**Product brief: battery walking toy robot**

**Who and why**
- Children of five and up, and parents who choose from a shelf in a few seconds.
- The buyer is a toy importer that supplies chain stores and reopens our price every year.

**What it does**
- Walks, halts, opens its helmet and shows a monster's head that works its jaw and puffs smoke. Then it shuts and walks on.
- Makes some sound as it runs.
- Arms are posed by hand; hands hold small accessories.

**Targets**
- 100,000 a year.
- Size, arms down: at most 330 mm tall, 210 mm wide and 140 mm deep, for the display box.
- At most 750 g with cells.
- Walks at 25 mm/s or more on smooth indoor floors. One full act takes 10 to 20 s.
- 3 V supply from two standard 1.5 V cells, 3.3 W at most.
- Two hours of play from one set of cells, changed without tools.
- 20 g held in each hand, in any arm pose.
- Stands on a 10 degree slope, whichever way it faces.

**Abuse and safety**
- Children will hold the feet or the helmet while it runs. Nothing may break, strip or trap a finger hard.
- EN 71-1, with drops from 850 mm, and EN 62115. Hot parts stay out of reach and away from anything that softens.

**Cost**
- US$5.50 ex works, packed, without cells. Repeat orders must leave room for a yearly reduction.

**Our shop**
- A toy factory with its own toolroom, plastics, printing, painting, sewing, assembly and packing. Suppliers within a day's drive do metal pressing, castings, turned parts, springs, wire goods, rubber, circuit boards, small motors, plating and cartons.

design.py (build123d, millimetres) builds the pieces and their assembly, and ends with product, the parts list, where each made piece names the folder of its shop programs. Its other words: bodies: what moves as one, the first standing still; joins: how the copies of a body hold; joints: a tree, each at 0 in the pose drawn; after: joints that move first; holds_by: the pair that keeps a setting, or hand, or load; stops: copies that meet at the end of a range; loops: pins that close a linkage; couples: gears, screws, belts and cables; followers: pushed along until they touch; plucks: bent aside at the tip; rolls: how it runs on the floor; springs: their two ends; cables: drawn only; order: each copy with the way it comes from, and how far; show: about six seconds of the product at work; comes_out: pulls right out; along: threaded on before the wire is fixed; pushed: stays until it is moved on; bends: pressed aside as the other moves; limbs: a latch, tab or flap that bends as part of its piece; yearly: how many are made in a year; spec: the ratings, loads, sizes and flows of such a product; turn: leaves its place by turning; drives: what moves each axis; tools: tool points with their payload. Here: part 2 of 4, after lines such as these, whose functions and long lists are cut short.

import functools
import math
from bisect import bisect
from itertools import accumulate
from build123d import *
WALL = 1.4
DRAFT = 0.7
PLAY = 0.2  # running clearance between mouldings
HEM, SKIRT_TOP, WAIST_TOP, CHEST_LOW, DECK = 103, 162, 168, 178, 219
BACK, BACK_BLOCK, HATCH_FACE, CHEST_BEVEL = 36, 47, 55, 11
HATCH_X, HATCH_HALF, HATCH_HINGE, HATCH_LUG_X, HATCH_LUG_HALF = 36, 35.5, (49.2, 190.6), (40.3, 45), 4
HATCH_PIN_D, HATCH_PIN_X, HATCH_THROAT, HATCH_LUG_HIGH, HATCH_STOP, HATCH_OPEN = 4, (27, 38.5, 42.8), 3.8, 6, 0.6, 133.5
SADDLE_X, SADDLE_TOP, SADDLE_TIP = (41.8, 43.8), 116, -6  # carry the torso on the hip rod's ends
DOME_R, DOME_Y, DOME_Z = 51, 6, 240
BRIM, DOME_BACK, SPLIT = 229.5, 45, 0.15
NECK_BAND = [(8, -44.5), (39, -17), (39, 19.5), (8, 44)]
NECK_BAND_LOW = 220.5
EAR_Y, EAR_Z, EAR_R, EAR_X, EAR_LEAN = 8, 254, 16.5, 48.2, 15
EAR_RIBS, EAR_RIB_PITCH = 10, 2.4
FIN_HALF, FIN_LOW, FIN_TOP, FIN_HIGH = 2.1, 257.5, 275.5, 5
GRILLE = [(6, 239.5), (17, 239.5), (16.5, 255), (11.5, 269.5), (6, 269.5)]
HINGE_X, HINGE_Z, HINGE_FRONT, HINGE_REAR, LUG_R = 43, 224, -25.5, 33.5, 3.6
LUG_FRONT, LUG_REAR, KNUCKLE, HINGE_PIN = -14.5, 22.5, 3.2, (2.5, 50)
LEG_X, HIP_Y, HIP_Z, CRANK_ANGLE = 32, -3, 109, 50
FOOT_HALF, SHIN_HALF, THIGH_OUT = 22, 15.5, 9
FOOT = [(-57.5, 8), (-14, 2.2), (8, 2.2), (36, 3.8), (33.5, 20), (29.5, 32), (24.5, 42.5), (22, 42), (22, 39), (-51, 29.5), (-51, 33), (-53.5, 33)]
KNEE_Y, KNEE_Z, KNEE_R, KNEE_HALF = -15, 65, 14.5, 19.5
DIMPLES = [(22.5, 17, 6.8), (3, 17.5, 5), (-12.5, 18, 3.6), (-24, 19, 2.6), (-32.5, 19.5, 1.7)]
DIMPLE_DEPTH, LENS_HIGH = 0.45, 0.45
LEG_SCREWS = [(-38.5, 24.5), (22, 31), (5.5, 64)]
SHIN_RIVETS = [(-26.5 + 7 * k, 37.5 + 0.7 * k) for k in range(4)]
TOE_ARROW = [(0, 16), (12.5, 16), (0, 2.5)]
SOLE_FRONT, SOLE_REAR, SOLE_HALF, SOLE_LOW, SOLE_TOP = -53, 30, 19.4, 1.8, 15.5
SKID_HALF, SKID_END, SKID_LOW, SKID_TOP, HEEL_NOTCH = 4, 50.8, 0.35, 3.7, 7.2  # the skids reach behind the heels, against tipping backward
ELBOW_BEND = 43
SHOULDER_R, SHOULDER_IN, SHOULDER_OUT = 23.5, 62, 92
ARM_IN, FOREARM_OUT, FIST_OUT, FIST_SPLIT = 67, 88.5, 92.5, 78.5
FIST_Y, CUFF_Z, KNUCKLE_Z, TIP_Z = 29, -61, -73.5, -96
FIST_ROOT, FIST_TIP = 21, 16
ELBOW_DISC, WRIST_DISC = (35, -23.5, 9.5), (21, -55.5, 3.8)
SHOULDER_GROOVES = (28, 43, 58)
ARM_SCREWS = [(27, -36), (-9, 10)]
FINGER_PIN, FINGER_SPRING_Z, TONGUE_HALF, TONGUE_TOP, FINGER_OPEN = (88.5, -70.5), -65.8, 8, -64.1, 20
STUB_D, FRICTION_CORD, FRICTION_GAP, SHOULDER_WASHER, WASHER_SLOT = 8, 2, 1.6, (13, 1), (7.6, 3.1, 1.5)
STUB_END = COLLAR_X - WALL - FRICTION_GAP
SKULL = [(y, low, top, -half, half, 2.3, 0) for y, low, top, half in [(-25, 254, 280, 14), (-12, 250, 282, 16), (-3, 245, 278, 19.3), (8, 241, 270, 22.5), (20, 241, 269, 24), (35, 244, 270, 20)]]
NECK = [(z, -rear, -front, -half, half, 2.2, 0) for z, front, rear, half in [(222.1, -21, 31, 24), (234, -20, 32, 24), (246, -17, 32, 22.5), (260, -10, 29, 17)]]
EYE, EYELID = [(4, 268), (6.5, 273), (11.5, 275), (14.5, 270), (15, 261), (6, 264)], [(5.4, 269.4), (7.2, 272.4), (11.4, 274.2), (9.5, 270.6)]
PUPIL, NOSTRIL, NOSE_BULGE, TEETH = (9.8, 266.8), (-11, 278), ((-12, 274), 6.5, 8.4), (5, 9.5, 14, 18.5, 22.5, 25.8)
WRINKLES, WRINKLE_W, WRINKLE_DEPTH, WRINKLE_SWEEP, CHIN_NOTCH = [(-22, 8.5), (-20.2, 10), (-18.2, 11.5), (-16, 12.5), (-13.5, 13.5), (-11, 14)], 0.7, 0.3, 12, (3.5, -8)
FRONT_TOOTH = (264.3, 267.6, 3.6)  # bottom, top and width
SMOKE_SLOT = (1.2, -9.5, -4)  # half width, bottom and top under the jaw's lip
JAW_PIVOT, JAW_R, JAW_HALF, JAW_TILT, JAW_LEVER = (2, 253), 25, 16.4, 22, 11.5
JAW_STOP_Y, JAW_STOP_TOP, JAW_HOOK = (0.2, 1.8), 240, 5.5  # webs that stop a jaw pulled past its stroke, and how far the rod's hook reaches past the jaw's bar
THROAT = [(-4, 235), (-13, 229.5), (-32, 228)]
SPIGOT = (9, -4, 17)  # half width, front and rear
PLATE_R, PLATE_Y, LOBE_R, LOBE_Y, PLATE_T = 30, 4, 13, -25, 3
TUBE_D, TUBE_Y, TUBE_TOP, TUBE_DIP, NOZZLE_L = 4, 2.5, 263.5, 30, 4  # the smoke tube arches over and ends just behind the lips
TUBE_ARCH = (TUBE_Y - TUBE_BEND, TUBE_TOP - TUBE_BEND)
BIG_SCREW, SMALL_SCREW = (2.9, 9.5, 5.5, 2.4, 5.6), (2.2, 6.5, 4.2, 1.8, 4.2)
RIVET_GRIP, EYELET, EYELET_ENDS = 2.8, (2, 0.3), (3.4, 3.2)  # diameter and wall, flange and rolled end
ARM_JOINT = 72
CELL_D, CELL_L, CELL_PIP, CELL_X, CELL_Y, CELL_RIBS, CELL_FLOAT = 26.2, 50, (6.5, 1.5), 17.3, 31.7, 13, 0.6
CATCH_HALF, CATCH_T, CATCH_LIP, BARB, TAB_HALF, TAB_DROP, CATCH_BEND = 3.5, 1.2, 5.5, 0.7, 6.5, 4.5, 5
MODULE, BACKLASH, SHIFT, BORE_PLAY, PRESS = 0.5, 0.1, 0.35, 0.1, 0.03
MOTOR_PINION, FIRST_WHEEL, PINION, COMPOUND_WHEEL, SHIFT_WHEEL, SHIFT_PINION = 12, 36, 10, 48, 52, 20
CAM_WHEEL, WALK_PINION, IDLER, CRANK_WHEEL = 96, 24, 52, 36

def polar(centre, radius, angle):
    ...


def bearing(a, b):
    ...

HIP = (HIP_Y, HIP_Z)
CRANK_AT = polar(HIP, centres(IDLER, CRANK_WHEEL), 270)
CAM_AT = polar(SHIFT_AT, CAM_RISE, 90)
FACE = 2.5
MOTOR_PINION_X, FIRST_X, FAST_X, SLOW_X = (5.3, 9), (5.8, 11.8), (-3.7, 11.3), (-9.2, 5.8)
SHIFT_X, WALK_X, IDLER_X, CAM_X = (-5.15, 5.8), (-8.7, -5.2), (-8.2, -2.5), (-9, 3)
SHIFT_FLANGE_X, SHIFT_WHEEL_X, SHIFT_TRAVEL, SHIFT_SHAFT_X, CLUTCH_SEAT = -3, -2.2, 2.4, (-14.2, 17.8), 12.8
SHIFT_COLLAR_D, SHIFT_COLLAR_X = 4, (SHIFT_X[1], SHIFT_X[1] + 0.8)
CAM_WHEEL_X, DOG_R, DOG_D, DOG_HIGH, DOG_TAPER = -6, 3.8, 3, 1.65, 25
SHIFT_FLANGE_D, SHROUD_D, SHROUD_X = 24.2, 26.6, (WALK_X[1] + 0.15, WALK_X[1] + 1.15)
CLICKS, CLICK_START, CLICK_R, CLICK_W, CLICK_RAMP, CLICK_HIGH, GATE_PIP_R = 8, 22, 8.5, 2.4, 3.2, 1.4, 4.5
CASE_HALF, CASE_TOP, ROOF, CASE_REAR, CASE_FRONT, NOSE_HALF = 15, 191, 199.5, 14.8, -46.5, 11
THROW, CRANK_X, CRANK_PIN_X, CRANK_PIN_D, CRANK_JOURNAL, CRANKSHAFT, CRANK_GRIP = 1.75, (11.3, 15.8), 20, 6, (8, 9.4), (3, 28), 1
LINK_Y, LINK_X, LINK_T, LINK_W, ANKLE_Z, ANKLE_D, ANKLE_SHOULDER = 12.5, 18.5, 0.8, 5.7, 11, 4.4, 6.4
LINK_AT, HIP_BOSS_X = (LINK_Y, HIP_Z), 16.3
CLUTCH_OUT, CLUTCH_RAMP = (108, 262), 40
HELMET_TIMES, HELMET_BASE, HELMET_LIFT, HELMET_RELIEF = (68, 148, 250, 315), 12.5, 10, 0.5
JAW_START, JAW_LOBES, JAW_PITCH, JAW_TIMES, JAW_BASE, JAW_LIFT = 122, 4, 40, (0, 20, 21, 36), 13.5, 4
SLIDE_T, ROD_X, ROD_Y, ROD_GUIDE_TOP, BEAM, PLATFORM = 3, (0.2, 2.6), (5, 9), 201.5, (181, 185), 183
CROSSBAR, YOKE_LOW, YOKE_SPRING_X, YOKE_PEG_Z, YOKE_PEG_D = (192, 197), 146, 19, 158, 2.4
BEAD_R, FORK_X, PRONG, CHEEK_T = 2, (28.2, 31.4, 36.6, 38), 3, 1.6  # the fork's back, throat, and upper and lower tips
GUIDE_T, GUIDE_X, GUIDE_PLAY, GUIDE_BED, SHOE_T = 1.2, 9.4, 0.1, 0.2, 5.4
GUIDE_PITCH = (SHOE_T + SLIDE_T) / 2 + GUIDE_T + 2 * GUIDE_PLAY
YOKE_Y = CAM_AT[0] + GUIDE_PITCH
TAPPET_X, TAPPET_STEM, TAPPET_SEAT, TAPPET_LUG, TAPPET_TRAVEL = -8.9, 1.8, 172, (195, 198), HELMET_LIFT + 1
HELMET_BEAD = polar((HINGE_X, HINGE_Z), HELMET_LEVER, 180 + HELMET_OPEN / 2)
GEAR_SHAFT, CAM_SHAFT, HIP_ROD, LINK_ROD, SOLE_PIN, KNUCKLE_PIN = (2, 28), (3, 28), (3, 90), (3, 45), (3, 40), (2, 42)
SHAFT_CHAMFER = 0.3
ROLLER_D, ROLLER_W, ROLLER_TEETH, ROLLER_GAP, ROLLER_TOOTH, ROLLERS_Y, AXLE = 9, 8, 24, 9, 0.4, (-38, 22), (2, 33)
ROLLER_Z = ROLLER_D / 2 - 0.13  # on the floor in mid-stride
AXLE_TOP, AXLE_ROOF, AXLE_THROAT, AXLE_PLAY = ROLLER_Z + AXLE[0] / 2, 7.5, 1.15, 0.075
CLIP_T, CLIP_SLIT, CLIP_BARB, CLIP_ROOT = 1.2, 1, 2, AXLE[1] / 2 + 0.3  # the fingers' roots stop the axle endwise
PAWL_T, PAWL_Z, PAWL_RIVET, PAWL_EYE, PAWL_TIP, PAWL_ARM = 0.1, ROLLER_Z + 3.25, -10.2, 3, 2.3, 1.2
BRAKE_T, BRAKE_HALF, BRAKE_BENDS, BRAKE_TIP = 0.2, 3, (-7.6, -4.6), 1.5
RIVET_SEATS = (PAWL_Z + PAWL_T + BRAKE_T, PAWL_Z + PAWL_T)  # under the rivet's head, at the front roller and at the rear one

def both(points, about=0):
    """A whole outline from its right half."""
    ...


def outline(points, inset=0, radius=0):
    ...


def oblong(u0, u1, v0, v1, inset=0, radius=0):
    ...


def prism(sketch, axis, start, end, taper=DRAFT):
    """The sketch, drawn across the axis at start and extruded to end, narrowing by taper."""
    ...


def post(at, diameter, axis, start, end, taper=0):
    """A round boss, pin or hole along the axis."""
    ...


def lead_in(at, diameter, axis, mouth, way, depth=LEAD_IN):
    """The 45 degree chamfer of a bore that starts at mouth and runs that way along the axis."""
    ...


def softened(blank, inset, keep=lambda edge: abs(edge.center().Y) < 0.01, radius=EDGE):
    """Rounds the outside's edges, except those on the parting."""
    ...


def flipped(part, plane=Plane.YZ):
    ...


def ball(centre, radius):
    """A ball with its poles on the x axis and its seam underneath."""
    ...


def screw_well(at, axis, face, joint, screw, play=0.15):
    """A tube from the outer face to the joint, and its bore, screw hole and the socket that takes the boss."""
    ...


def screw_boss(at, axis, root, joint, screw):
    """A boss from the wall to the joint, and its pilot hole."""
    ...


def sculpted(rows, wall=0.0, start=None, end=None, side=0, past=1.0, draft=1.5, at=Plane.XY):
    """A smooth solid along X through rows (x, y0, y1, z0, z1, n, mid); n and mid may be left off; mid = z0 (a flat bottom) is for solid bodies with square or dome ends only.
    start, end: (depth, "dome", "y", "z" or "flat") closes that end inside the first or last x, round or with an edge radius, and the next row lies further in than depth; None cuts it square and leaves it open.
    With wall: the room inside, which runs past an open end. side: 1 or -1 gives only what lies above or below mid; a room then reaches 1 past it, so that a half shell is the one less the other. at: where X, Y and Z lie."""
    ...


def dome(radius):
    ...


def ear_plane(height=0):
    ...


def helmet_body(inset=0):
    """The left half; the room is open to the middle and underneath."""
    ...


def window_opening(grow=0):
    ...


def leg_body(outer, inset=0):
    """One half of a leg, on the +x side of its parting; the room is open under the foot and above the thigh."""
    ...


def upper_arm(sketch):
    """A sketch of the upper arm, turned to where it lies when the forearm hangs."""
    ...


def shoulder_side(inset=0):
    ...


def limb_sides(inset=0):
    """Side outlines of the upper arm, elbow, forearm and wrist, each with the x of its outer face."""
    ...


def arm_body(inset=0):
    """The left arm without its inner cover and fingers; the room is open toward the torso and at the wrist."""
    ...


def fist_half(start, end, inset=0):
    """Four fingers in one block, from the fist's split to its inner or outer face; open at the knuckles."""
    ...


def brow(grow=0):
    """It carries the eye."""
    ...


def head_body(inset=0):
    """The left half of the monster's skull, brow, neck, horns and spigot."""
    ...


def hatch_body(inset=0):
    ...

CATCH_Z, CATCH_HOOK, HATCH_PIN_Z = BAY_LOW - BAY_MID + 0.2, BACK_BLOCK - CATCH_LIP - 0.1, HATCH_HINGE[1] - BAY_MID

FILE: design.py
def barb_window():
    return prism(oblong(-CATCH_HALF - 0.3, CATCH_HALF + 0.3, CATCH_Z - 1.2, CATCH_Z + 0.2), "Y", HATCH_FACE + 1, CATCH_HOOK, 0.55)


def make_hatch():
    """Drawn about the middle of the cell bay. It hangs on two pins; a thumb under the tab lifts the barb."""
    root, shoulder, tip = HATCH_PIN_X
    with BuildSketch() as cross:
        for angle in (44, -44):
            Rectangle(80, 4, rotation=angle)
        Rectangle(61, 58, mode=Mode.INTERSECT)
        with GridLocations(51, 54.5, 2, 2):
            Rectangle(10, 4.5)
    with BuildPart() as hatch:
        add(hatch_body())
        add(hatch_body(WALL), mode=Mode.SUBTRACT)
        add(prism(cross.sketch, "Y", HATCH_FACE - 0.3, HATCH_FACE + 0.6, 0))
        add([prism(oblong(x - 0.5, x + 0.5, -CELL_RIBS, CELL_RIBS), "Y", HATCH_FACE - 1, CELL_Y + CELL_D / 2 + 0.2) for x in (CELL_X, -CELL_X)])  # keep the cells down
        add(prism(outline(both([(1, HATCH_HALF - 3.5), (2.4, HATCH_HALF + 1.5)]), radius=0.9), "Y", BACK_BLOCK - 1, HATCH_FACE + 1, 0), mode=Mode.SUBTRACT)  # notch
        add(prism(oblong(1 - HATCH_X, HATCH_X - 1, HATCH_HALF - 5, HATCH_HALF - 3.8), "Y", HATCH_FACE - 1, BACK_BLOCK + 0.5, 0.5))  # bridges the notch
        for way in (1, -1):
            add(post((HATCH_HINGE[0], HATCH_PIN_Z), HATCH_PIN_D, "X", way * root, way * tip))
            web = [(root + 0.3, HATCH_PIN_Z + 0.2), (root + 0.3, HATCH_HALF - 1.3), (HATCH_X - 2.6, HATCH_HALF - 1.3), (HATCH_X - 1.3, HATCH_HALF - 2.6), (HATCH_X - 1.3, HATCH_HALF - 5), (HATCH_X - 0.3, HATCH_HALF - 5), (shoulder, HATCH_HALF + 0.5), (shoulder, HATCH_PIN_Z + 0.2)]
            add(prism(outline([(way * x, z) for x, z in web]), "Y", BACK_BLOCK + PLAY, HATCH_HINGE[0] + 1.3, 0))  # ties the pin to the top and side walls
        add(prism(oblong(-TAB_HALF - 1.2, TAB_HALF + 1.2, -HATCH_HALF - 1, CATCH_Z + CATCH_T + 1), "Y", HATCH_FACE - WALL, BACK_BLOCK - 1, 0), mode=Mode.SUBTRACT)
        add(prism(oblong(-TAB_HALF - 1.2, TAB_HALF + 1.2, -HATCH_HALF - 1, CATCH_Z + 0.2), "Y", HATCH_FACE + 1, BACK_BLOCK, 0), mode=Mode.SUBTRACT)
        add(prism(oblong(-TAB_HALF, TAB_HALF, CATCH_Z, CATCH_Z + CATCH_T + 0.15), "Y", BACK_BLOCK + PLAY, HATCH_FACE - 0.8, 0.55))
        add(prism(oblong(-TAB_HALF, TAB_HALF, CATCH_Z - TAB_DROP, CATCH_Z + 0.5, radius=0.4), "Y", BACK_BLOCK + PLAY + 0.3, BACK_BLOCK + PLAY + 1.7, 0))
        barb = [(BACK_BLOCK + 1, -BARB), (CATCH_HOOK - 0.6, -BARB), (CATCH_HOOK - 3.4, 0.8), (CATCH_HOOK - 3.4, CATCH_T), (BACK_BLOCK + 1, CATCH_T)]
        add(prism(outline([(y, CATCH_Z + z) for y, z in barb]), "X", -CATCH_HALF, CATCH_HALF, 0))
        add(barb_window(), mode=Mode.SUBTRACT)
    return hatch.part


# ---------------------------------------------------------------- Helmet
KNUCKLES = [(LUG_FRONT + PLAY, LUG_FRONT + PLAY + KNUCKLE), (LUG_REAR - PLAY - KNUCKLE, LUG_REAR - PLAY)]


def fork_way():
    """The gap in the neck band that the yoke's fork works in."""
    return prism(oblong(YOKE_Y - SLIDE_T / 2, YOKE_Y + SLIDE_T / 2, DECK - 5, HINGE_Z + 1.5, -PLAY), "X", HELMET_BEAD[0], HINGE_X - 2, -0.5)


def helmet_lever():
    """The pin that the yoke lifts, between two cheeks that run up the neck band."""
    (x, z), band, inner = HELMET_BEAD, NECK_BAND[1][0], SLIDE_T / 2 + PLAY
    side = [polar(HELMET_BEAD, BEAD_R + 0.3, angle) for angle in (180, 225, 270, 315)] + [(band - 0.3, NECK_BAND_LOW), (band - 0.3, BRIM - 0.5), (band - 2.4, BRIM - 0.5)]
    with BuildPart() as lever:
        add([prism(oblong(YOKE_Y + way * inner, YOKE_Y + way * (inner + CHEEK_T), z - 4, BRIM + 1), "X", band, x - 4, 0.5) for way in (1, -1)])
        add(prism(outline(side), "Y", YOKE_Y - 5, YOKE_Y + 5, 0), mode=Mode.INTERSECT)
        add(post(HELMET_BEAD, 2 * BEAD_R, "Y", YOKE_Y - inner - 0.5, YOKE_Y + inner + 0.5))
    return lever.part


def helmet_knuckle(front, rear):
    """A hinge eye on a web that reaches in to the neck band."""
    root = NECK_BAND[1][0] - (4 if rear > NECK_BAND[2][1] else 0.8)
    with BuildPart() as knuckle:
        add([post((HINGE_X, HINGE_Z), 2 * LUG_R - 0.6, "Y", front - 1, rear + 1), prism(oblong(root, HINGE_X, HINGE_Z - LUG_R + 0.2, BRIM + 0.8), "Y", front - 1, rear + 1, 0)])
        add(prism(oblong(front, rear, DECK, BRIM + 2), "X", root - 0.1, HINGE_X + LUG_R, 0.55), mode=Mode.INTERSECT)
        add(post((HINGE_X, HINGE_Z), HINGE_PIN[0] + 0.2, "Y", front, rear), mode=Mode.SUBTRACT)
    return knuckle.part


@functools.cache
def make_left_helmet():
    with BuildPart() as ear_ribs:
        with BuildSketch(Plane.YZ.offset(38)):
            with Locations((EAR_Y, EAR_Z + 3)):
                with GridLocations(1, EAR_RIB_PITCH, 1, EAR_RIBS):
                    Rectangle(2 * EAR_R, 1.3)
            with Locations((EAR_Y, EAR_Z)):
                Circle(EAR_R - 0.6, mode=Mode.INTERSECT)
        extrude(amount=20)
        split(bisect_by=ear_plane(0.9), keep=Keep.BOTTOM)
        split(bisect_by=ear_plane(-0.4))
    with BuildPart() as fin:
        add(prism(oblong(EAR_Y - FIN_HALF, EAR_Y + FIN_HALF, FIN_LOW, FIN_TOP, radius=1.2), "X", 30, 60))
        split(bisect_by=ear_plane(FIN_HIGH), keep=Keep.BOTTOM)
    with BuildPart() as half:
        add(helmet_body())
        add([ear_ribs.part, fin.part])
        add(helmet_body(WALL), mode=Mode.SUBTRACT)
        add([window_opening(), fork_way()], mode=Mode.SUBTRACT)
        for front, rear in KNUCKLES:
            add(helmet_knuckle(front, rear))
        add(helmet_lever())
    return half.part


def make_right_helmet():
    return flipped(make_left_helmet())


@functools.cache
def make_left_window():
    """A flush pane; its ribbed strip runs on over the helmet below it."""
    strip = prism(outline(GRILLE, 0.4, 1), "Y", -30, -52)
    with BuildSketch() as bars:
        with Locations((11.4, 254.5)):
            with GridLocations(2.6, 1, 4, 1):
                Rectangle(1.4, 32)
        add(outline(GRILLE, 0.9), mode=Mode.INTERSECT)
    with BuildPart() as pane:
        add((dome(DOME_R) - dome(DOME_R - WALL)) & window_opening(-0.04))
        add((dome(DOME_R + 1.1) - dome(DOME_R + 0.04)) & strip)
        add((dome(DOME_R + 0.5) - dome(DOME_R - 0.5)) & strip & window_opening(-0.04))
        add((dome(DOME_R + 1.9) - dome(DOME_R + 0.6)) & prism(bars.sketch, "Y", -30, -52, 0))
    return pane.part


def make_right_window():
    return flipped(make_left_window())


# ---------------------------------------------------------------- Monster
def mouth_opening():
    lip = [polar(polar(JAW_PIVOT, 0.3, 90 - JAW_TILT), reach, 180 - JAW_TILT) for reach in (36, 3.2)]
    with BuildSketch() as sketch:
        add(outline([*lip, (lip[1][0] - 0.6, lip[1][1] - 7.5), *THROAT]))
        fillet([v for v in sketch.vertices() if v.X > -20 and v.Y < lip[1][1] - 1], 6)
    return prism(sketch.sketch, "X", 26, -2, 0.5)


def nostril():
    return post(NOSTRIL, 3, "X", 20, 8, 1)


HEAD_PEGS = [(24, 232), (24, 258)]


@functools.cache
def head_half():
    half, front, rear = SPIGOT
    along_y = Plane((0, 0, 0), x_dir=(0, 1, 0), z_dir=(1, 0, 0))
    with BuildSketch() as teeth_row:
        with Locations(Location(polar(JAW_PIVOT, 0.4, 90 - JAW_TILT), -JAW_TILT)):
            with Locations(*[(-reach, 0) for reach in TEETH]):
                Polygon((-0.7, 0.2), (0.7, 0.2), (1.3, 3.4), (-1.3, 3.4), align=None)
    with BuildPart() as half_head:
        add(head_body())
        add(sculpted(SKULL, -0.7, (10, "dome"), (13, "dome"), side=1, at=along_y) & prism(teeth_row.sketch, "X", 3, 25, 0.5))
        add(brow(0.5) & prism(outline(EYE, radius=1.2), "X", 12, 28))
        add([brow(1.1) & prism(outline(EYELID, radius=0.8), "X", 12, 28), brow(1.1) & post(PUPIL, 5, "X", 12, 28, DRAFT)])
        add(prism(oblong(front - 2, rear + 2, DECK - 3.7, DECK - WALL - 0.45), "X", 0, half + 2.5))  # flange under the deck
        split(bisect_by=Plane((0, SKULL[0][0] + 0.1, 0), z_dir=(-0.04, 1, 0)))  # blunt tip of the snout
        add(prism(oblong(SKULL[0][0] - 0.5, SKULL[0][0] + 1, *FRONT_TOOTH[:2]), "X", 0, FRONT_TOOTH[2], 3))  # it starts at the seam, so that it draws
        add(head_body(WALL), mode=Mode.SUBTRACT)
        add(prism(oblong(TUBE_ARCH[0] - 0.8, TUBE_ARCH[0] + 0.8, TUBE_TOP - 3.8, 284), "X", 20, 0, 0.5) & head_body(WALL / 2))  # holds the smoke tube
        add(post((0, TUBE_TOP), TUBE_D, "Y", TUBE_ARCH[0] - 2, TUBE_ARCH[0] + 2), mode=Mode.SUBTRACT)
        add(mouth_opening(), mode=Mode.SUBTRACT)
        add(nostril(), mode=Mode.SUBTRACT)
        add(post(JAW_PIVOT, 6, "X", JAW_HALF + 0.25, JAW_HALF + 3.9, 2))  # jaw bearing
        add(post(JAW_PIVOT, 3.2, "X", JAW_HALF, JAW_HALF + 2.8), mode=Mode.SUBTRACT)
        add(prism(oblong(*JAW_STOP_Y, NECK[0][0], JAW_STOP_TOP), "X", 26, half, 0.5) & head_body(WALL / 2))  # the scoop's rear edge lands on it
        fillet([edge for edge in half_head.edges(Select.NEW) if edge.length > 5], WALL / 2)
        add([post(at, 4.4, "X", 26, 0, 0.5) & head_body(WALL / 2) for at in HEAD_PEGS])
    return half_head.part


def make_left_head():
    with BuildPart() as half:
        add(head_half())
        add([post(at, 2.1, "X", 0, 12, 0.55) for at in HEAD_PEGS], mode=Mode.SUBTRACT)
    return half.part


def make_right_head():
    with BuildPart() as half:
        add(flipped(head_half()))
        add([post(at, 2, "X", -1, 3, 2) for at in HEAD_PEGS])
    return half.part


def jaw_bowl(inset=0):
    with BuildPart() as bowl:
        with BuildSketch():
            Ellipse(JAW_HALF - inset, JAW_R - inset)
            split(bisect_by=Plane.XZ)
        revolve(axis=Axis.X, revolution_arc=180)
    return bowl.part


def smoke_slot(start=-JAW_R - 1):
    half, low, top = SMOKE_SLOT
    return prism(oblong(-half, half, low, top), "Y", 5 - JAW_R, start, -1)


def make_jaw():
    """Drawn about its pivot, with the lip level: a scoop, two trunnions, and the bar that the jaw rod holds down."""
    with BuildSketch() as folds:
        for y, reach in WRINKLES:
            end = polar((0, y), reach, WRINKLE_SWEEP)
            add(outline(both([(0, y), end, (end[0], end[1] + WRINKLE_W), (0, y + WRINKLE_W)])))
    with BuildPart() as jaw:
        add(jaw_bowl())
        add(prism(folds.sketch, "Z", -3, -JAW_R - 1, 0) - jaw_bowl(WRINKLE_DEPTH), mode=Mode.SUBTRACT)
        add([jaw_bowl(WALL), prism(outline(both([(0, CHIN_NOTCH[1]), (CHIN_NOTCH[0], -1.5)])), "Z", -JAW_R / 2, -JAW_R - 1, 0)], mode=Mode.SUBTRACT)
        add(prism(outline([(-2, -30), (-1.5, -2.8), (JAW_LEVER + 1.5, -2.8), (JAW_LEVER + 1.5, 1), (30, 1), (30, -30)]), "X", -20, 20, 0), mode=Mode.SUBTRACT)
        split(bisect_by=Plane.XY.offset(-PLAY), keep=Keep.BOTTOM)
        add(smoke_slot(), mode=Mode.SUBTRACT)
        add(post((JAW_LEVER, 0), 3, "X", 2.6 - JAW_HALF, JAW_HALF - 2.6))
        add([post((0, 0), 3, "X", way * (JAW_HALF - 1.2), way * (JAW_HALF + 2.6)) for way in (1, -1)])
    return jaw.part


def plate_outline(inset=0):
    half, front, _ = SPIGOT
    with BuildSketch() as sketch:
        with Locations((0, PLATE_Y)):
            Circle(PLATE_R - inset)
        with Locations((0, LOBE_Y)):
            Circle(LOBE_R - inset)
        add(oblong(-half - 0.2, half + 0.2, front - 0.1, 40, -1.5 * inset), mode=Mode.SUBTRACT)
    return sketch.sketch


def make_neck_plate():
    """Slides round the head's spigot; the lip underneath sits in the deck's notch."""
    half, front, _ = SPIGOT
    with BuildPart() as plate:
        extrude(plate_outline(), PLATE_T)
        chamfer([e for e in plate.edges().group_by(Axis.Z)[-1] if e.geom_type == GeomType.CIRCLE], 0.6)
        extrude(plate_outline(WALL), PLATE_T - WALL, mode=Mode.SUBTRACT)
        add(prism(oblong(-half + 0.2, half - 0.2, front - 1.9, front - 0.1), "Z", 0, -1.4, 0))
    return plate.part


# ---------------------------------------------------------------- Legs
def heel_notch():
    """Room for the sole's skid as the leg swings."""
    return prism(oblong(FOOT[3][0] - 3, FOOT[3][0] + 1, FOOT[3][1] - 1, HEEL_NOTCH), "X", -1, SKID_HALF + 1.2, 3)


def leg_half(outer):
    toe = Plane((0, *FOOT[0]), x_dir=(1, 0, 0), z_dir=(0, FOOT[0][1] - FOOT[-1][1], FOOT[-1][0] - FOOT[0][0]))
    ring_floor = SHIN_HALF + 1.5
    knee = lambda x: Plane((x, KNEE_Y, KNEE_Z), z_dir=(1, 0, 0))
    with BuildPart() as arrow:
        with BuildSketch(toe.offset(-0.5)):
            Polygon(*TOE_ARROW, align=None)
        extrude(amount=2)
        add(prism(outline([FOOT[0], FOOT[1], FOOT[-1]], -0.8), "X", 0, FOOT_HALF), mode=Mode.INTERSECT)
    with BuildPart() as half:
        add([leg_body(outer), arrow.part])
        add(post((KNEE_Y, KNEE_Z), 2 * KNEE_R - 7.5, "X", KNEE_HALF, ring_floor, 4), mode=Mode.SUBTRACT)
        add(Solid.make_cone(9, 3.4, 5.5, knee(ring_floor)))
        add([ball((KNEE_HALF - 0.3, *polar((KNEE_Y, KNEE_Z), KNEE_R - 2, 60 * k)), 1.2) for k in range(6)])
        add([ball((SHIN_HALF - 0.4, *at), 1.9) for at in SHIN_RIVETS])
        add([leg_body(outer, WALL), heel_notch()], mode=Mode.SUBTRACT)
        add(Solid.make_cone(8.4, 2.7, 5.6, knee(ring_floor - WALL - 0.1)), mode=Mode.SUBTRACT)
        add(post((HIP_Y, ANKLE_Z), ANKLE_D, "X", FOOT_HALF - 1, SOLE_HALF - 2))  # ankle peg
        add(post((HIP_Y, ANKLE_Z), ANKLE_SHOULDER, "X", FOOT_HALF - 1, SOLE_HALF + PLAY, DRAFT))  # its shoulder centres the sole, which keeps the sole pin in both walls
    return half.part


def leg_wells():
    return [screw_well(at, "X", FOOT_HALF if at[1] < KNEE_Z - 10 else SHIN_HALF, 1, SMALL_SCREW) for at in LEG_SCREWS]


@functools.cache
def make_left_outer_leg():
    with BuildPart() as shell:
        add(leg_half(True))
        for y, z, radius in DIMPLES:
            curve = ((radius - 0.3) ** 2 + LENS_HIGH**2) / (2 * LENS_HIGH)
            lens = ball((FOOT_HALF - DIMPLE_DEPTH + LENS_HIGH - curve, y, z), curve)
            add(post((y, z), 2 * radius, "X", FOOT_HALF, FOOT_HALF - DIMPLE_DEPTH, 3) - lens, mode=Mode.SUBTRACT)  # a lens, sunk in its ring
        add([tube for tube, _ in leg_wells()])
        add([hole for _, bore in leg_wells() for hole in bore], mode=Mode.SUBTRACT)
        add([post(HIP, 6.4, "X", THIGH_OUT - 1, end, DRAFT) for end in (2, SADDLE_X[0] - PLAY - LEG_X)])  # outer hip bearing
        add([post(HIP, HIP_ROD[0] + BORE_PLAY, "X", 0, THIGH_OUT + 1), lead_in(HIP, HIP_ROD[0] + BORE_PLAY, "X", 2, 1)], mode=Mode.SUBTRACT)
        for z, root in ((72, SHIN_HALF), (98, THIGH_OUT)):
            add(post((LINK_Y, z), 4, "X", root - 1, LINK_X + LINK_T + 0.4 - LEG_X, 0.55))  # keeps the sole link on its rod
    return shell.part


def make_right_outer_leg():
    return flipped(make_left_outer_leg())

@functools.cache
def make_right_inner_leg():
    """With the hip bearing, the crank's slot and the way for the link rod, which stops a forced leg just past its stride."""
    with BuildPart() as shell:
        add(leg_half(False))
        for at in LEG_SCREWS:
            boss, pilot = screw_boss(at, "X", (FOOT_HALF if at[1] < KNEE_Z - 10 else SHIN_HALF) - 1, -1, SMALL_SCREW)
            add(boss)
            add(pilot, mode=Mode.SUBTRACT)
        add(post(HIP, 6.4, "X", SHIN_HALF - 1, SHIN_HALF - 6, DRAFT))
        with BuildSketch(Plane.YZ.offset(SHIN_HALF - 1)):
            with Locations(CRANK_AT):
                SlotCenterToCenter(2 * THROW + 0.8, CRANK_PIN_D + 3, rotation=90)
        extrude(amount=-2)
        with BuildSketch(Plane.YZ.offset(SHIN_HALF)):
            with Locations(CRANK_AT):
                SlotCenterToCenter(2 * THROW + 0.8, CRANK_PIN_D + PLAY, rotation=90)
            with Locations(HIP):
                Circle((HIP_ROD[0] + BORE_PLAY) / 2)
            with Locations(LINK_AT):
                Circle(2.9)
        extrude(amount=-7, mode=Mode.SUBTRACT)
        add(lead_in(HIP, HIP_ROD[0] + BORE_PLAY, "X", SHIN_HALF, -1), mode=Mode.SUBTRACT)
    return shell.part


def make_left_inner_leg():
    return flipped(make_right_inner_leg())


def sole_body(inset=0):
    return prism(oblong(-SOLE_HALF, SOLE_HALF, SOLE_FRONT, SOLE_REAR, inset, 2.2 - inset), "Z", SOLE_TOP + bool(inset), SOLE_LOW + inset, 1)


SOLE_HOLES = [((HIP_Y, ANKLE_Z), ANKLE_D + 0.15), ((LINK_Y, ANKLE_Z), SOLE_PIN[0] + BORE_PLAY)]


def axle_way(y):
    """The slot under the roofs that put the robot's weight on an axle."""
    return prism(oblong(-AXLE_ROOF, AXLE_ROOF, y - AXLE[0] / 2, y + AXLE[0] / 2, -AXLE_PLAY), "Z", AXLE_TOP, 0, -1)


def make_sole():
    """A tray that rocks on the ankle pegs. Each roller has a window and a post for its pawl, and its axle snaps in from below between two pairs of slit fingers."""
    gap, root, tip = AXLE[0] / 2 + AXLE_PLAY, CLIP_ROOT, AXLE_ROOF + CLIP_SLIT
    back = gap + CLIP_T
    slits = [(AXLE_ROOF, -back - CLIP_SLIT), (root, -back - CLIP_SLIT), (root, -back), (tip, -back), (tip, -gap), (root, -gap), (root, gap), (tip, gap), (tip, back), (root, back), (root, back + CLIP_SLIT), (AXLE_ROOF, back + CLIP_SLIT)]
    barb = [(gap + 0.1, SOLE_LOW), (gap, SOLE_LOW), (AXLE_THROAT / 2, SOLE_LOW + 1.1), (AXLE_THROAT / 2, ROLLER_Z - 0.9), (gap + 0.1, ROLLER_Z - 0.9)]
    with BuildPart() as sole:
        add(sole_body())
        add(sole_body(WALL), mode=Mode.SUBTRACT)
        skid = prism(outline([(SOLE_REAR - 2.9, SKID_TOP), (SOLE_REAR - 2.9, SOLE_LOW - 0.2), (SOLE_REAR - 1.5, SKID_LOW), (SKID_END + 1, SKID_LOW), (SKID_END + 1, SKID_TOP)]), "X", -SKID_HALF - 1, SKID_HALF + 1, 0)
        add(skid & prism(oblong(-SKID_HALF, SKID_HALF, SOLE_REAR - 8, SKID_END, radius=3), "Z", 0, SKID_TOP + 1, 0))  # with a rounded end
        for y, rivet_seat in zip(ROLLERS_Y, RIVET_SEATS):
            add(prism(oblong(-SOLE_HALF + 1, SOLE_HALF - 1, y - back, y + back), "Z", SOLE_LOW + 1, AXLE_TOP, 0))
            add(prism(oblong(-AXLE_ROOF, AXLE_ROOF, y - back - 0.5, y + back + 0.5), "Z", SOLE_LOW + 1, AXLE_TOP + WALL, 1))
            add(post((0, y + PAWL_RIVET), 2 * PAWL_EYE + 0.6, "Z", SOLE_LOW + 1, PAWL_Z, 1))
            add(prism(oblong(-4, 4, y + PAWL_RIVET - PAWL_EYE - 1.2, y + PAWL_RIVET - PAWL_EYE), "Z", SOLE_LOW + 1, PAWL_Z + 0.8, 0.5))  # keeps the pawl square
            window = oblong(-ROLLER_W / 2, ROLLER_W / 2, y - ROLLER_D / 2, y + ROLLER_D / 2, -0.4)
            add([prism(window, "Z", SOLE_LOW + WALL - 0.3, end, -DRAFT) for end in (0, SOLE_TOP)], mode=Mode.SUBTRACT)
            add(axle_way(y), mode=Mode.SUBTRACT)
            for side in (1, -1):
                add(prism(outline([(side * x, y + v) for x, v in slits]), "Z", 0, PAWL_Z, 0), mode=Mode.SUBTRACT)
                add([prism(outline([(y + way * v, z) for v, z in barb]), "X", side * tip, side * (tip + CLIP_BARB), 0) for way in (1, -1)])
            add([post((0, y + PAWL_RIVET), 2.1, "Z", 0, PAWL_Z), post((0, y + PAWL_RIVET), 3.8, "Z", 0, rivet_seat - RIVET_GRIP)], mode=Mode.SUBTRACT)
        add([post(at, diameter, "X", -FOOT_HALF, FOOT_HALF) for at, diameter in SOLE_HOLES], mode=Mode.SUBTRACT)
    return sole.part


def make_roller():
    """A round wheel with fine ratchet notches: it rolls on the lands, and the steep flanks meet the pawl when it turns backward."""
    radius, pitch = ROLLER_D / 2, 360 / ROLLER_TEETH
    first = 270 - (pitch - ROLLER_GAP) / 2
    with BuildSketch() as wheel:
        with BuildLine():
            for flank in (first + pitch * k for k in range(ROLLER_TEETH)):
                Polyline(polar((0, 0), radius, flank - ROLLER_GAP), polar((0, 0), radius - ROLLER_TOOTH, flank), polar((0, 0), radius, flank))
                CenterArc((0, 0), radius, flank, pitch - ROLLER_GAP)
        make_face()
    with BuildPart() as roller:
        add(prism(wheel.sketch, "Z", 0, ROLLER_W / 2, 0.6))
        add([post((0, 0), AXLE[0] + 0.25, "Z", ROLLER_W / 2, 0, 1), lead_in((0, 0), AXLE[0] + 0.25, "Z", ROLLER_W / 2, -1, 0.3)], mode=Mode.SUBTRACT)
        mirror(about=Plane.XY)
    return roller.part


PAWL_HALF = ROLLER_W / 2 + 0.6
PAWL_OUTLINE = both([(4, PAWL_RIVET - PAWL_EYE), (PAWL_HALF + PAWL_ARM, PAWL_RIVET), (PAWL_HALF + PAWL_ARM, PAWL_TIP + 3.2)])
PAWL_WINDOW = both([(PAWL_HALF, PAWL_RIVET + PAWL_EYE), (PAWL_HALF, PAWL_TIP + 1.2), (2.5, PAWL_TIP + 1.2), (2.5, PAWL_TIP)])


def make_pawl():
    """A light frame round the roller. Its tongue lifts over the teeth with 0.05 N going forward, and hooks them going back."""
    with BuildPart() as pawl:
        with BuildSketch():
            add(outline(PAWL_OUTLINE, radius=0.4))
            add(outline(PAWL_WINDOW, radius=0.4), mode=Mode.SUBTRACT)
            with Locations((0, PAWL_RIVET)):
                Circle(1.05, mode=Mode.SUBTRACT)
        extrude(amount=PAWL_T)
    return pawl.part


def make_roller_brake():
    """A leaf that lies on the front pawl's eye and presses on the top of the roller with 3.5 N; drawn as fitted, with y = 0 over the axle."""
    root, rise = PAWL_RIVET - PAWL_EYE, ROLLER_Z + ROLLER_D / 2 - PAWL_Z - PAWL_T
    low, high = BRAKE_BENDS
    mitre = BRAKE_T * math.tan(math.atan2(rise, high - low) / 2)
    side = [(root, 0), (low, 0), (high, rise), (BRAKE_TIP, rise), (BRAKE_TIP, rise + BRAKE_T), (high - mitre, rise + BRAKE_T), (low - mitre, BRAKE_T), (root, BRAKE_T)]
    with BuildPart() as brake:
        add(prism(outline(side), "X", -BRAKE_HALF, BRAKE_HALF, 0))
        add(post((0, PAWL_RIVET), 2.1, "Z", -1, 1), mode=Mode.SUBTRACT)
    return brake.part


def make_sole_link():
    """With the leg it makes a parallelogram that keeps the sole level."""
    with BuildPart() as link:
        with BuildSketch():
            SlotCenterToCenter(HIP_Z - ANKLE_Z, LINK_W, rotation=90)
            with GridLocations(1, HIP_Z - ANKLE_Z, 1, 2):
                Circle((SOLE_PIN[0] + BORE_PLAY) / 2, mode=Mode.SUBTRACT)
        extrude(amount=LINK_T)
    return link.part


# ---------------------------------------------------------------- Arms
def arm_ornaments():
    """Band, bellows ribs, cuff, forearm pad and the relief on the outer face."""
    lap = ARM_IN + WALL
    with BuildSketch() as band:
        add(shoulder_side(-1.2))
        add(upper_arm(oblong(-5.5, 5.5, -SHOULDER_R + 0.3, 30)), mode=Mode.INTERSECT)
    with BuildSketch(Plane.YZ.offset(FOREARM_OUT - 0.3)) as relief:
        with Locations(WRIST_DISC[:2]):
            Circle(WRIST_DISC[2])
            Circle(WRIST_DISC[2] - 1.2, mode=Mode.SUBTRACT)
            Circle(1.2)
        with Locations(*[(29.5 + 1.6 * (k % 2) - 0.7 * k, -37 - 3.6 * k) for k in range(6)]):
            Rectangle(1.2, 4.2)
        with Locations((17.5, -43)):
            Rectangle(1.2, 13, rotation=6)
    with BuildSketch(Plane.YZ.offset(FOREARM_OUT)) as hub:
        with Locations(ELBOW_DISC[:2]):
            Circle(6)
            Circle(4.6, mode=Mode.SUBTRACT)
            with PolarLocations(1.8, 3):
                Rectangle(3.8, 1.1)
    with BuildPart() as ornaments:
        add(softened(prism(band.sketch, "X", SHOULDER_IN + WALL, SHOULDER_OUT + 1.4, 1), 0, lambda edge: edge.center().X < SHOULDER_OUT + 1.3 or edge.geom_type == GeomType.LINE, 3))
        add([prism(upper_arm(oblong(-17.2, 17.2, z - 1.5, z, radius=0.6)), "X", lap, FOREARM_OUT + 1.2, 0.5) for z in (-24.2, -26.8)])
        add(prism(oblong(FIST_Y - 17, FIST_Y + 17, CUFF_Z - 2.2, CUFF_Z - 0.5, radius=0.6), "X", lap, FIST_OUT + 0.3, 0.5))
        add(prism(outline([(13.3, -40), (16, -40), (17.5, -58), (15.1, -58)]), "X", lap, FOREARM_OUT - 4))
        extrude(relief.sketch, 0.8)
        extrude(hub.sketch, 1.2)
    return ornaments.part


TONGUE_TAIL = (FIST_OUT - WALL, TONGUE_TOP)
FINGER_STOP = polar(FINGER_PIN, math.dist(FINGER_PIN, TONGUE_TAIL), bearing(FINGER_PIN, TONGUE_TAIL) + FINGER_OPEN)[0] - 0.01
NOTCH_HALF, NOTCH_TOP = TONGUE_HALF + 0.3, CUFF_Z - WALL - 0.3


def tongue_notch():
    return prism(oblong(FIST_Y - NOTCH_HALF, FIST_Y + NOTCH_HALF, KNUCKLE_Z - 1, NOTCH_TOP, -0.05), "X", FIST_OUT + 1, FINGER_STOP, 0.6)


def knuckle_ribs():
    """They carry the finger's pin close to its cheeks, and each has a lug that the tongue stops on."""
    inner = FINGER_PIN[0] - 2.8
    with BuildPart() as ribs:
        for way in (1, -1):
            add(prism(oblong(FIST_Y + way * (NOTCH_HALF - 0.1), FIST_Y + way * (NOTCH_HALF + 1.6), KNUCKLE_Z, CUFF_Z - 1), "X", FIST_OUT - 1.2, inner))
            add(prism(oblong(FIST_Y + way * (NOTCH_HALF - 2.8), FIST_Y + way * (NOTCH_HALF + 0.5), NOTCH_TOP - 3, CUFF_Z - 1), "X", FINGER_STOP, inner, 0))
    return ribs.part


@functools.cache
def make_left_arm():
    with BuildPart() as grooves:
        with BuildSketch(Plane.YZ.offset(SHOULDER_IN + 11)):
            for angle in SHOULDER_GROOVES:
                for way in (1, -1):
                    with PolarLocations(SHOULDER_R - 4, 1, 90 + ELBOW_BEND + way * angle):
                        SlotOverall(13, 2.2)
        extrude(amount=SHOULDER_OUT - SHOULDER_IN)
        add(softened(prism(shoulder_side(0.55), "X", SHOULDER_IN + WALL, SHOULDER_OUT - 0.55, 1), 0, lambda edge: edge.center().X < SHOULDER_OUT - 0.7, 2.6), mode=Mode.SUBTRACT)
    with BuildPart() as arm:
        add(arm_body())
        add(grooves.part, mode=Mode.SUBTRACT)
        add(arm_ornaments())
        add(arm_body(WALL), mode=Mode.SUBTRACT)
        add(knuckle_ribs())
        add(tongue_notch(), mode=Mode.SUBTRACT)
        for at, root in zip(ARM_SCREWS, (FOREARM_OUT, SHOULDER_OUT)):
            boss, pilot = screw_boss(at, "X", root - 1, ARM_JOINT, SMALL_SCREW)
            add(boss)
            add(pilot, mode=Mode.SUBTRACT)
        add([post(FINGER_PIN, 1.95, "Y", 0, 60), post(ARM_SCREWS[0], 1.8, "X", FOREARM_OUT, FOREARM_OUT - 1, 2)], mode=Mode.SUBTRACT)
    return arm.part


def make_right_arm():
    return flipped(make_left_arm())


def finger_grooves(start, end):
    """The three grooves between the fingers, over the back and the tips."""
    with BuildPart() as grooves:
        with Locations(((start + end) / 2, FIST_Y, TIP_Z + 6)):
            with GridLocations(1, 8, 1, 3):
                Box(abs(end - start) + 2, 1.1, 16)
        add(fist_half(start, end, 0.6), mode=Mode.SUBTRACT)
    return grooves.part


def cover_wells():
    return [screw_well(at, "X", face, ARM_JOINT, SMALL_SCREW) for at, face in zip(ARM_SCREWS, (ARM_IN, SHOULDER_IN))]


def cover_step(inset=0):
    """Where the cover steps from the shoulder's face to the forearm's."""
    return prism(upper_arm(oblong(-16, 16, -SHOULDER_R - WALL - 0.3, -SHOULDER_R + 1, inset)), "X", ARM_IN + WALL, SHOULDER_IN + inset)


@functools.cache
def make_left_arm_cover():
    """The arm's inner face, with the palm and the shoulder stub."""
    spine = [ARM_SCREWS[0], (FIST_Y, FINGER_SPRING_Z)]
    with BuildSketch() as limb:
        add([side for side, _ in limb_sides()])
        add(oblong(FIST_Y - FIST_ROOT + 0.4, FIST_Y + FIST_ROOT - 0.4, KNUCKLE_Z - 0.5, KNUCKLE_Z + 1))
    with BuildPart() as cover:
        add(prism(limb.sketch, "X", ARM_IN, ARM_IN + WALL, 0))
        add(cover_step())
        add(prism(shoulder_side(-0.25), "X", ARM_IN + 2, SHOULDER_IN + WALL), mode=Mode.SUBTRACT)
        add(prism(shoulder_side(), "X", SHOULDER_IN, SHOULDER_IN + WALL, 0))
        add(fist_half(FIST_SPLIT, ARM_IN) - fist_half(FIST_SPLIT, ARM_IN, WALL))
        add(finger_grooves(FIST_SPLIT, ARM_IN), mode=Mode.SUBTRACT)
        add([post((0, 0), STUB_D, "X", SHOULDER_IN, STUB_END, 0.5), post((0, 0), BIG_SCREW[4] + 0.2, "X", SHOULDER_IN + 1, SHOULDER_IN + 6.5, DRAFT)])
        add([prism(oblong(-y, y, -z, z), "X", SHOULDER_IN + 1, SHOULDER_IN + 4.5) for y, z in ((15, 0.6), (0.6, 15))])  # stiffen the stub's root
        with BuildSketch(Plane.YZ.offset(STUB_END)):
            SlotOverall(WASHER_SLOT[0] - PLAY, WASHER_SLOT[1] - 0.15)
            Circle(WASHER_SLOT[1] / 2 + 0.1, mode=Mode.SUBTRACT)
        extrude(amount=0.15 - SHOULDER_WASHER[1])  # keys the washer, so that posing the arm can't undo its screw
        add(post((0, 0), 2.3, "X", STUB_END, SHOULDER_IN + 7), mode=Mode.SUBTRACT)
        add([tube for tube, _ in cover_wells()])
        add(prism(outline([(y + way * 0.6, z) for way, points in ((1, spine), (-1, spine[::-1])) for y, z in points]), "X", ARM_IN + 1, ARM_JOINT + 0.9, 0.55))  # stiffens the wrist
        add([hole for _, bore in cover_wells() for hole in bore], mode=Mode.SUBTRACT)
        add([post((FIST_Y, FINGER_SPRING_Z), 4.2, "X", ARM_IN + 1, FIST_SPLIT, 0.5), post((FIST_Y, FINGER_SPRING_Z), 2.2, "X", FIST_SPLIT, FIST_SPLIT + 7, 0.5)])
    return cover.part


def make_right_arm_cover():
    return flipped(make_left_arm_cover())


def make_finger():
    """The outer half of a fist; it turns on the pin in its two cheeks, and the spring lifts the tail of its tongue."""
    pin_x, pin_z = FINGER_PIN
    with BuildPart() as finger:
        add(fist_half(FIST_SPLIT + 0.05, FIST_OUT) - fist_half(FIST_SPLIT + 0.05, FIST_OUT, WALL))
        add(finger_grooves(FIST_SPLIT + 0.05, FIST_OUT), mode=Mode.SUBTRACT)
        split(bisect_by=Plane((pin_x - 1, 0, KNUCKLE_Z - PLAY), z_dir=(math.tan(math.radians(FINGER_OPEN)), 0, 1)), keep=Keep.BOTTOM)
        add(prism(oblong(FIST_Y - TONGUE_HALF, FIST_Y + TONGUE_HALF, KNUCKLE_Z - 3, TONGUE_TOP), "X", FIST_OUT - WALL, FIST_OUT, 0))
        for way in (1, -1):
            add(prism(oblong(FIST_Y + way * (TONGUE_HALF - 2), FIST_Y + way * (TONGUE_HALF - 0.1), pin_z - 4.5, pin_z + 2.5), "X", FIST_OUT - 1, pin_x - 2.4, 1))
        add([post(FINGER_PIN, 2.15, "Y", 0, 60), post((FIST_Y, pin_z), 1.6, "X", FIST_OUT, FIST_OUT - 0.7, 2)], mode=Mode.SUBTRACT)
        add(post((FIST_Y, FINGER_SPRING_Z), 2, "X", FIST_OUT - 1, FIST_OUT - WALL - 1.5, 5))
    return finger.part


def make_shoulder_washer():
    outer, thickness = SHOULDER_WASHER
    with BuildPart() as washer:
        with BuildSketch():
            Circle(outer / 2)
            RectangleRounded(*WASHER_SLOT, mode=Mode.SUBTRACT)
        extrude(amount=thickness)
    return washer.part


# ---------------------------------------------------------------- Gearbox; gears are drawn with their z along the robot's x
def toothed(count, shift=0):
    """An involute spur wheel of 20 degrees, with a tooth on +x."""
    pressure, pitch = math.radians(20), MODULE * count / 2
    base, root, tip = pitch * math.cos(pressure), pitch - MODULE * (1.25 - shift), pitch + MODULE * (shift + (0.95 if count == PINION else 1))
    involute = lambda r: math.tan(a := math.acos(base / r)) - a
    half = lambda r: math.degrees((MODULE * (math.pi / 2 + 2 * shift * math.tan(pressure)) - BACKLASH / 2) / (2 * pitch) + involute(pitch) - involute(r))
    start = max(base, root)
    edges = []
    for k in range(count):
        flanks = [[polar((0, 0), r, 360 * k / count + way * half(r)) for r in (start, (start + tip) / 2, tip)] for way in (-1, 1)]
        gap = [flanks[1][0], polar((0, 0), start, 360 * (k + 1) / count - half(start))]
        if root < base - 0.05:
            gap[1:1] = [polar((0, 0), root, 360 * k / count + half(base)), polar((0, 0), root, 360 * (k + 1) / count - half(base))]
        edges += [Edge.make_three_point_arc(*flanks[0]), Edge.make_line(flanks[0][2], flanks[1][2]), Edge.make_three_point_arc(*flanks[1][::-1]), *map(Edge.make_line, gap, gap[1:])]
    return Face(Wire(edges))


def wheel(count, shift, start, end):
    return prism(toothed(count, shift), "Z", start, end, 0)


def hub(diameter, start, end, taper=0):
    return post((0, 0), diameter, "Z", start, end, taper)


def running_bore(shaft, start, end):
    diameter = shaft[0] + BORE_PLAY
    return [hub(diameter, start, end), lead_in((0, 0), diameter, "Z", start, 1, 0.3), lead_in((0, 0), diameter, "Z", end, -1, 0.3)]


def make_first_gear():
    start, end = FIRST_X
    with BuildPart() as gear:
        add([wheel(FIRST_WHEEL, 0, start, start + FACE), wheel(PINION, SHIFT, start + FACE, end)])
        add(running_bore(GEAR_SHAFT, start, end), mode=Mode.SUBTRACT)
    return gear.part


def make_compound_gear():
    """Used twice; each saw tooth on its face lifts the reed and lets it go at a sheer edge."""
    start, end = SLOW_X
    ramp = [(-CLICK_RAMP, end - 0.2), (-CLICK_RAMP, end), (-0.3, end + CLICK_HIGH), (0, end + CLICK_HIGH), (0, end - 0.2)]
    saw_tooth = prism(outline(ramp), "X", CLICK_R - CLICK_W / 2, CLICK_R + CLICK_W / 2, 0)
    with BuildPart() as gear:
        add([wheel(COMPOUND_WHEEL, -SHIFT, end - FACE, end), hub(6.4, end - FACE, start + 7.5, 0.6), wheel(PINION, SHIFT, start, start + 7.5)])
        with PolarLocations(0, CLICKS, CLICK_START):
            add(saw_tooth)
        add(post((GATE_PIP_R, 0), 1.8, "Z", end, end + CLICK_HIGH, 5))  # takes the gate, clear of boss and reed
        add(running_bore(GEAR_SHAFT, start, end), mode=Mode.SUBTRACT)
    return gear.part


def dogs(start, way):
    return [post(polar((0, 0), DOG_R, 180 * k), DOG_D, "Z", start, start + way * DOG_HIGH, DOG_TAPER) for k in range(2)]


def make_shift_gear():
    """Stays in mesh while the cam slides it by its flat flange; its two tapered dogs drive the walk pinion with 20 mN m, and ride over at about 70 if the legs are held."""
    start, end = SHIFT_X
    with BuildPart() as gear:
        add([wheel(SHIFT_WHEEL, -SHIFT, SHIFT_WHEEL_X, SHIFT_WHEEL_X + FACE), wheel(SHIFT_PINION, SHIFT, SHIFT_WHEEL_X + FACE, end)])
        add([hub(SHIFT_FLANGE_D, SHIFT_WHEEL_X, SHIFT_FLANGE_X), hub(4, SHIFT_FLANGE_X, start), *dogs(SHIFT_FLANGE_X, -1)])
        add(running_bore(GEAR_SHAFT, start, end), mode=Mode.SUBTRACT)
    return gear.part


def make_walk_pinion():
    start, end = WALK_X
    with BuildPart() as gear:
        add([wheel(WALK_PINION, 0, start, end), *dogs(end, 1)])
        add(running_bore(GEAR_SHAFT, start, end), mode=Mode.SUBTRACT)
    return gear.part


def make_idler():
    """Its shroud holds the walk pinion back when the clutch opens."""
    start, end = IDLER_X
    with BuildPart() as gear:
        add([wheel(IDLER, 0, start, SHROUD_X[0]), hub(SHROUD_D, *SHROUD_X), hub(6, SHROUD_X[1], end, DRAFT)])
        add(hub(21, start, start + 2, 2) - hub(6.2, start + 2, start, 2), mode=Mode.SUBTRACT)
        add(running_bore(HIP_ROD, start, end), mode=Mode.SUBTRACT)
    return gear.part


def make_crank_gear():
    start, inner = IDLER_X[0], NOSE_HALF - WALL - PLAY
    with BuildPart() as gear:
        add([wheel(CRANK_WHEEL, 0, start, start + FACE), hub(6.4, start + FACE, inner, DRAFT), hub(6.4, start, 0.4 - inner)])
        add([hub(CRANKSHAFT[0] - 0.06, -inner, CRANK_GRIP), hub(CRANKSHAFT[0] + 0.3, inner, CRANK_GRIP, DRAFT)], mode=Mode.SUBTRACT)
    return gear.part


def make_crank():
    """Its hub is the crankshaft's journal in the gearbox wall."""
    start, end = CRANK_X
    with BuildPart() as crank:
        add([hub(*CRANK_JOURNAL, start), hub(CRANK_PIN_D + 2 * THROW + 0.3, start, end, 1), post((THROW, 0), CRANK_PIN_D, "Z", end, CRANK_PIN_X, 0.5)])
        add([hub(CRANKSHAFT[0] - 0.06, CRANK_JOURNAL[1], CRANKSHAFT[1] / 2 + 0.1), lead_in((0, 0), CRANKSHAFT[0], "Z", CRANK_JOURNAL[1], 1, 0.3)], mode=Mode.SUBTRACT)
        add(post((THROW, 0), 2.4, "Z", CRANK_PIN_X, end + 0.4, 1), mode=Mode.SUBTRACT)
    return crank.part


def rod(diameter, length):
    """A length of bright wire, about its middle, with both ends chamfered."""
    with BuildPart() as shaft:
        Cylinder(diameter / 2, length)
        chamfer(shaft.edges().filter_by(GeomType.CIRCLE), SHAFT_CHAMFER)
    return shaft.part


def make_crankshaft():
    """Knurled under the gear and both cranks."""
    return rod(*CRANKSHAFT)


def make_gear_shaft():
    return rod(*GEAR_SHAFT)


def make_shift_shaft():
    """Its collar lies between the shift gear and the clutch spring, so it slides with the gear and shuts the heater's leaves."""
    start, end = SHIFT_SHAFT_X
    with BuildPart() as shaft:
        add(rod(GEAR_SHAFT[0], end - start).moved(Pos(0, 0, (start + end) / 2)))
        add(hub(SHIFT_COLLAR_D, *SHIFT_COLLAR_X))
    return shaft.part


def make_hip_rod():
    return rod(*HIP_ROD)


def make_link_rod():
    return rod(*LINK_ROD)


def make_roller_axle():
    return rod(*AXLE)


def make_sole_pin():
    return rod(*SOLE_PIN)


def make_finger_pin():
    return rod(*KNUCKLE_PIN)


def make_helmet_pin():
    return rod(*HINGE_PIN)


def track(steps, inset=0):
    """A cam's outline through (degrees of turn, radius), as a follower above it meets them."""
    spot = lambda turn, radius: polar((0, 0), radius - inset, 90 - turn)
    with BuildSketch() as sketch:
        with BuildLine():
            for (a, r), (b, s) in zip(steps, [*steps[1:], (steps[0][0] + 360, steps[0][1])]):
                ThreePointArc(spot(a, r), spot((a + b) / 2, math.sqrt(r * s)), spot(b, s))
        make_face()
    return sketch.sketch


def make_sequence_cam():
    """One turn is one performance: a face rim slides the shift gear, one track lifts the tappet and one the jaw rod."""
    start, end = CAM_X
    face, low = CAM_WHEEL_X + FACE, SHIFT_FLANGE_X - 0.02
    shut, wide = HELMET_BASE - HELMET_RELIEF, HELMET_BASE + HELMET_LIFT  # the tappet hangs clear, so the helmet's halves shut on each other
    helmet = list(zip(HELMET_TIMES, (shut, wide, wide, shut)))
    jaw = [(JAW_START + JAW_PITCH * k + turn, JAW_BASE + lift) for k in range(JAW_LOBES) for turn, lift in zip(JAW_TIMES, (0, JAW_LIFT, JAW_LIFT, 0))]
    first, last = 270 - CLUTCH_OUT[0], 270 - CLUTCH_OUT[1]
    with BuildPart() as rim:
        add(hub(45, face, low + SHIFT_TRAVEL))
        add(hub(41, face, low + SHIFT_TRAVEL), mode=Mode.SUBTRACT)
        walking = [polar((0, 0), 40, first + (last + 360 - first) * k / 4) for k in range(5)]
        with BuildPart(mode=Mode.SUBTRACT):
            add(prism(outline([(0, 0), *walking]), "Z", low, low + SHIFT_TRAVEL + 1, 0))
            for top, foot in ((first, first + CLUTCH_RAMP), (last, last - CLUTCH_RAMP)):
                a, b, c = Vector(0, 0, low), Vector(*polar((0, 0), 20, foot), low), Vector(*polar((0, 0), 20.4, top), low + SHIFT_TRAVEL)
                normal = (b - a).cross(c - a)
                ramp = prism(outline([(0, 0), polar((0, 0), 40, top), polar((0, 0), 40, foot)]), "Z", low, low + SHIFT_TRAVEL + 1, 0)
                add(ramp.split(Plane(a, z_dir=normal * math.copysign(1, normal.Z)), Keep.BOTTOM), mode=Mode.SUBTRACT)
    with BuildPart() as cam:
        add([wheel(CAM_WHEEL, -SHIFT, CAM_WHEEL_X, face), rim.part])
        add(prism(track(helmet), "Z", CAM_WHEEL_X, start, 0) - prism(track(helmet, 1.8), "Z", CAM_WHEEL_X, start, 0))
        add(prism(track(jaw), "Z", face, end - 0.2, 0.5) - hub(2 * JAW_BASE - 2.6, end, face, 1))
        add([hub(6.2, CAM_WHEEL_X, start), hub(6.2, face, end, DRAFT)])
        add(running_bore(CAM_SHAFT, start, end), mode=Mode.SUBTRACT)
    return cam.part


TAPPET_NOSE = CAM_AT[1] + HELMET_BASE
SLIDE_X, SHOE_LOW = (6.3, 9.5, CASE_HALF - WALL - GUIDE_BED - GUIDE_PLAY), CAM_AT[1] + 4.5  # clear of the cam's wheel, of its helmet track, and of the wall


def make_tappet():
    """Rides on the helmet track and lifts the yoke through a preloaded spring, which gives way if the helmet is held; y = 0 in its middle."""
    (inner, step, outer), nose_z, half = SLIDE_X, TAPPET_NOSE + SLIDE_T / 2, TAPPET_STEM / 2
    shoe = [(-inner, TAPPET_SEAT), (-inner, TAPPET_SEAT - 1.2), (-step, TAPPET_SEAT - 1.2), (-step, SHOE_LOW), (-outer, SHOE_LOW), (-outer, TAPPET_SEAT)]
    with BuildPart() as tappet:
        add(prism(outline(shoe), "Y", -SHOE_T / 2, SHOE_T / 2, 0))
        add(prism(oblong(-step, -inner, nose_z, TAPPET_SEAT), "Y", -SLIDE_T / 2, SLIDE_T / 2, 0))
        add(post((0, nose_z), SLIDE_T, "X", -step, -inner))
        add(prism(oblong(TAPPET_X - half, TAPPET_X + half, TAPPET_SEAT, TAPPET_LUG[1]), "Y", -SLIDE_T / 2, SLIDE_T / 2, 0))
        add(prism(oblong(TAPPET_X - half - 0.7, TAPPET_X + half + 0.7, TAPPET_SEAT, TAPPET_LUG[0] - TAPPET_TRAVEL), "Y", -half, half, 0))  # stops before the spring goes solid
        add(prism(oblong(TAPPET_X - half - 0.8, TAPPET_X + half + 0.8, TAPPET_LUG[1], TAPPET_LUG[1] + 2), "Y", -half, half, 0))  # head, small enough to pass the spring
    return tappet.part


def make_yoke():
    """Carries a fork to each helmet half, and a slotted lug for the tappet; y = 0 in its middle."""
    (inner, step, outer), (back, throat, hook, tip), bead_z = SLIDE_X, FORK_X, HELMET_BEAD[1]
    low, top, knee = bead_z - BEAD_R - 0.1, bead_z + BEAD_R + 0.1, TAPPET_NOSE + HELMET_LIFT + 1
    side = [(0, CROSSBAR[0]), (inner, CROSSBAR[0]), (inner, knee), (step, knee), (step, YOKE_LOW), (outer, YOKE_LOW), (outer, CROSSBAR[0]), (33, CROSSBAR[0]), (33, low - 4.5)]
    side += [(tip, low - 1.8), (tip, low), (throat, low), (throat, top), (hook, top), (hook, top + PRONG / 2), (throat + 2, top + PRONG), (back, top + PRONG), (back, CROSSBAR[1]), (0, CROSSBAR[1])]
    with BuildPart() as yoke:
        add(prism(outline(both(side)), "Y", -SLIDE_T / 2, SLIDE_T / 2, 0))
        add(prism(oblong(TAPPET_X - 3.5, TAPPET_X + 3.5, *TAPPET_LUG), "Y", 0, -GUIDE_PITCH - 2.6, 0.5))
        add(prism(oblong(TAPPET_X - TAPPET_STEM / 2, TAPPET_X + TAPPET_STEM / 2, *TAPPET_LUG, -0.1), "Y", SLIDE_T / 2 + PLAY - GUIDE_PITCH, -GUIDE_PITCH - 3, -0.5), mode=Mode.SUBTRACT)
        add([post((way * YOKE_SPRING_X, CROSSBAR[0] + 2), 1.6, "Y", -SLIDE_T, SLIDE_T) for way in (1, -1)], mode=Mode.SUBTRACT)  # spring eyes
    return yoke.part
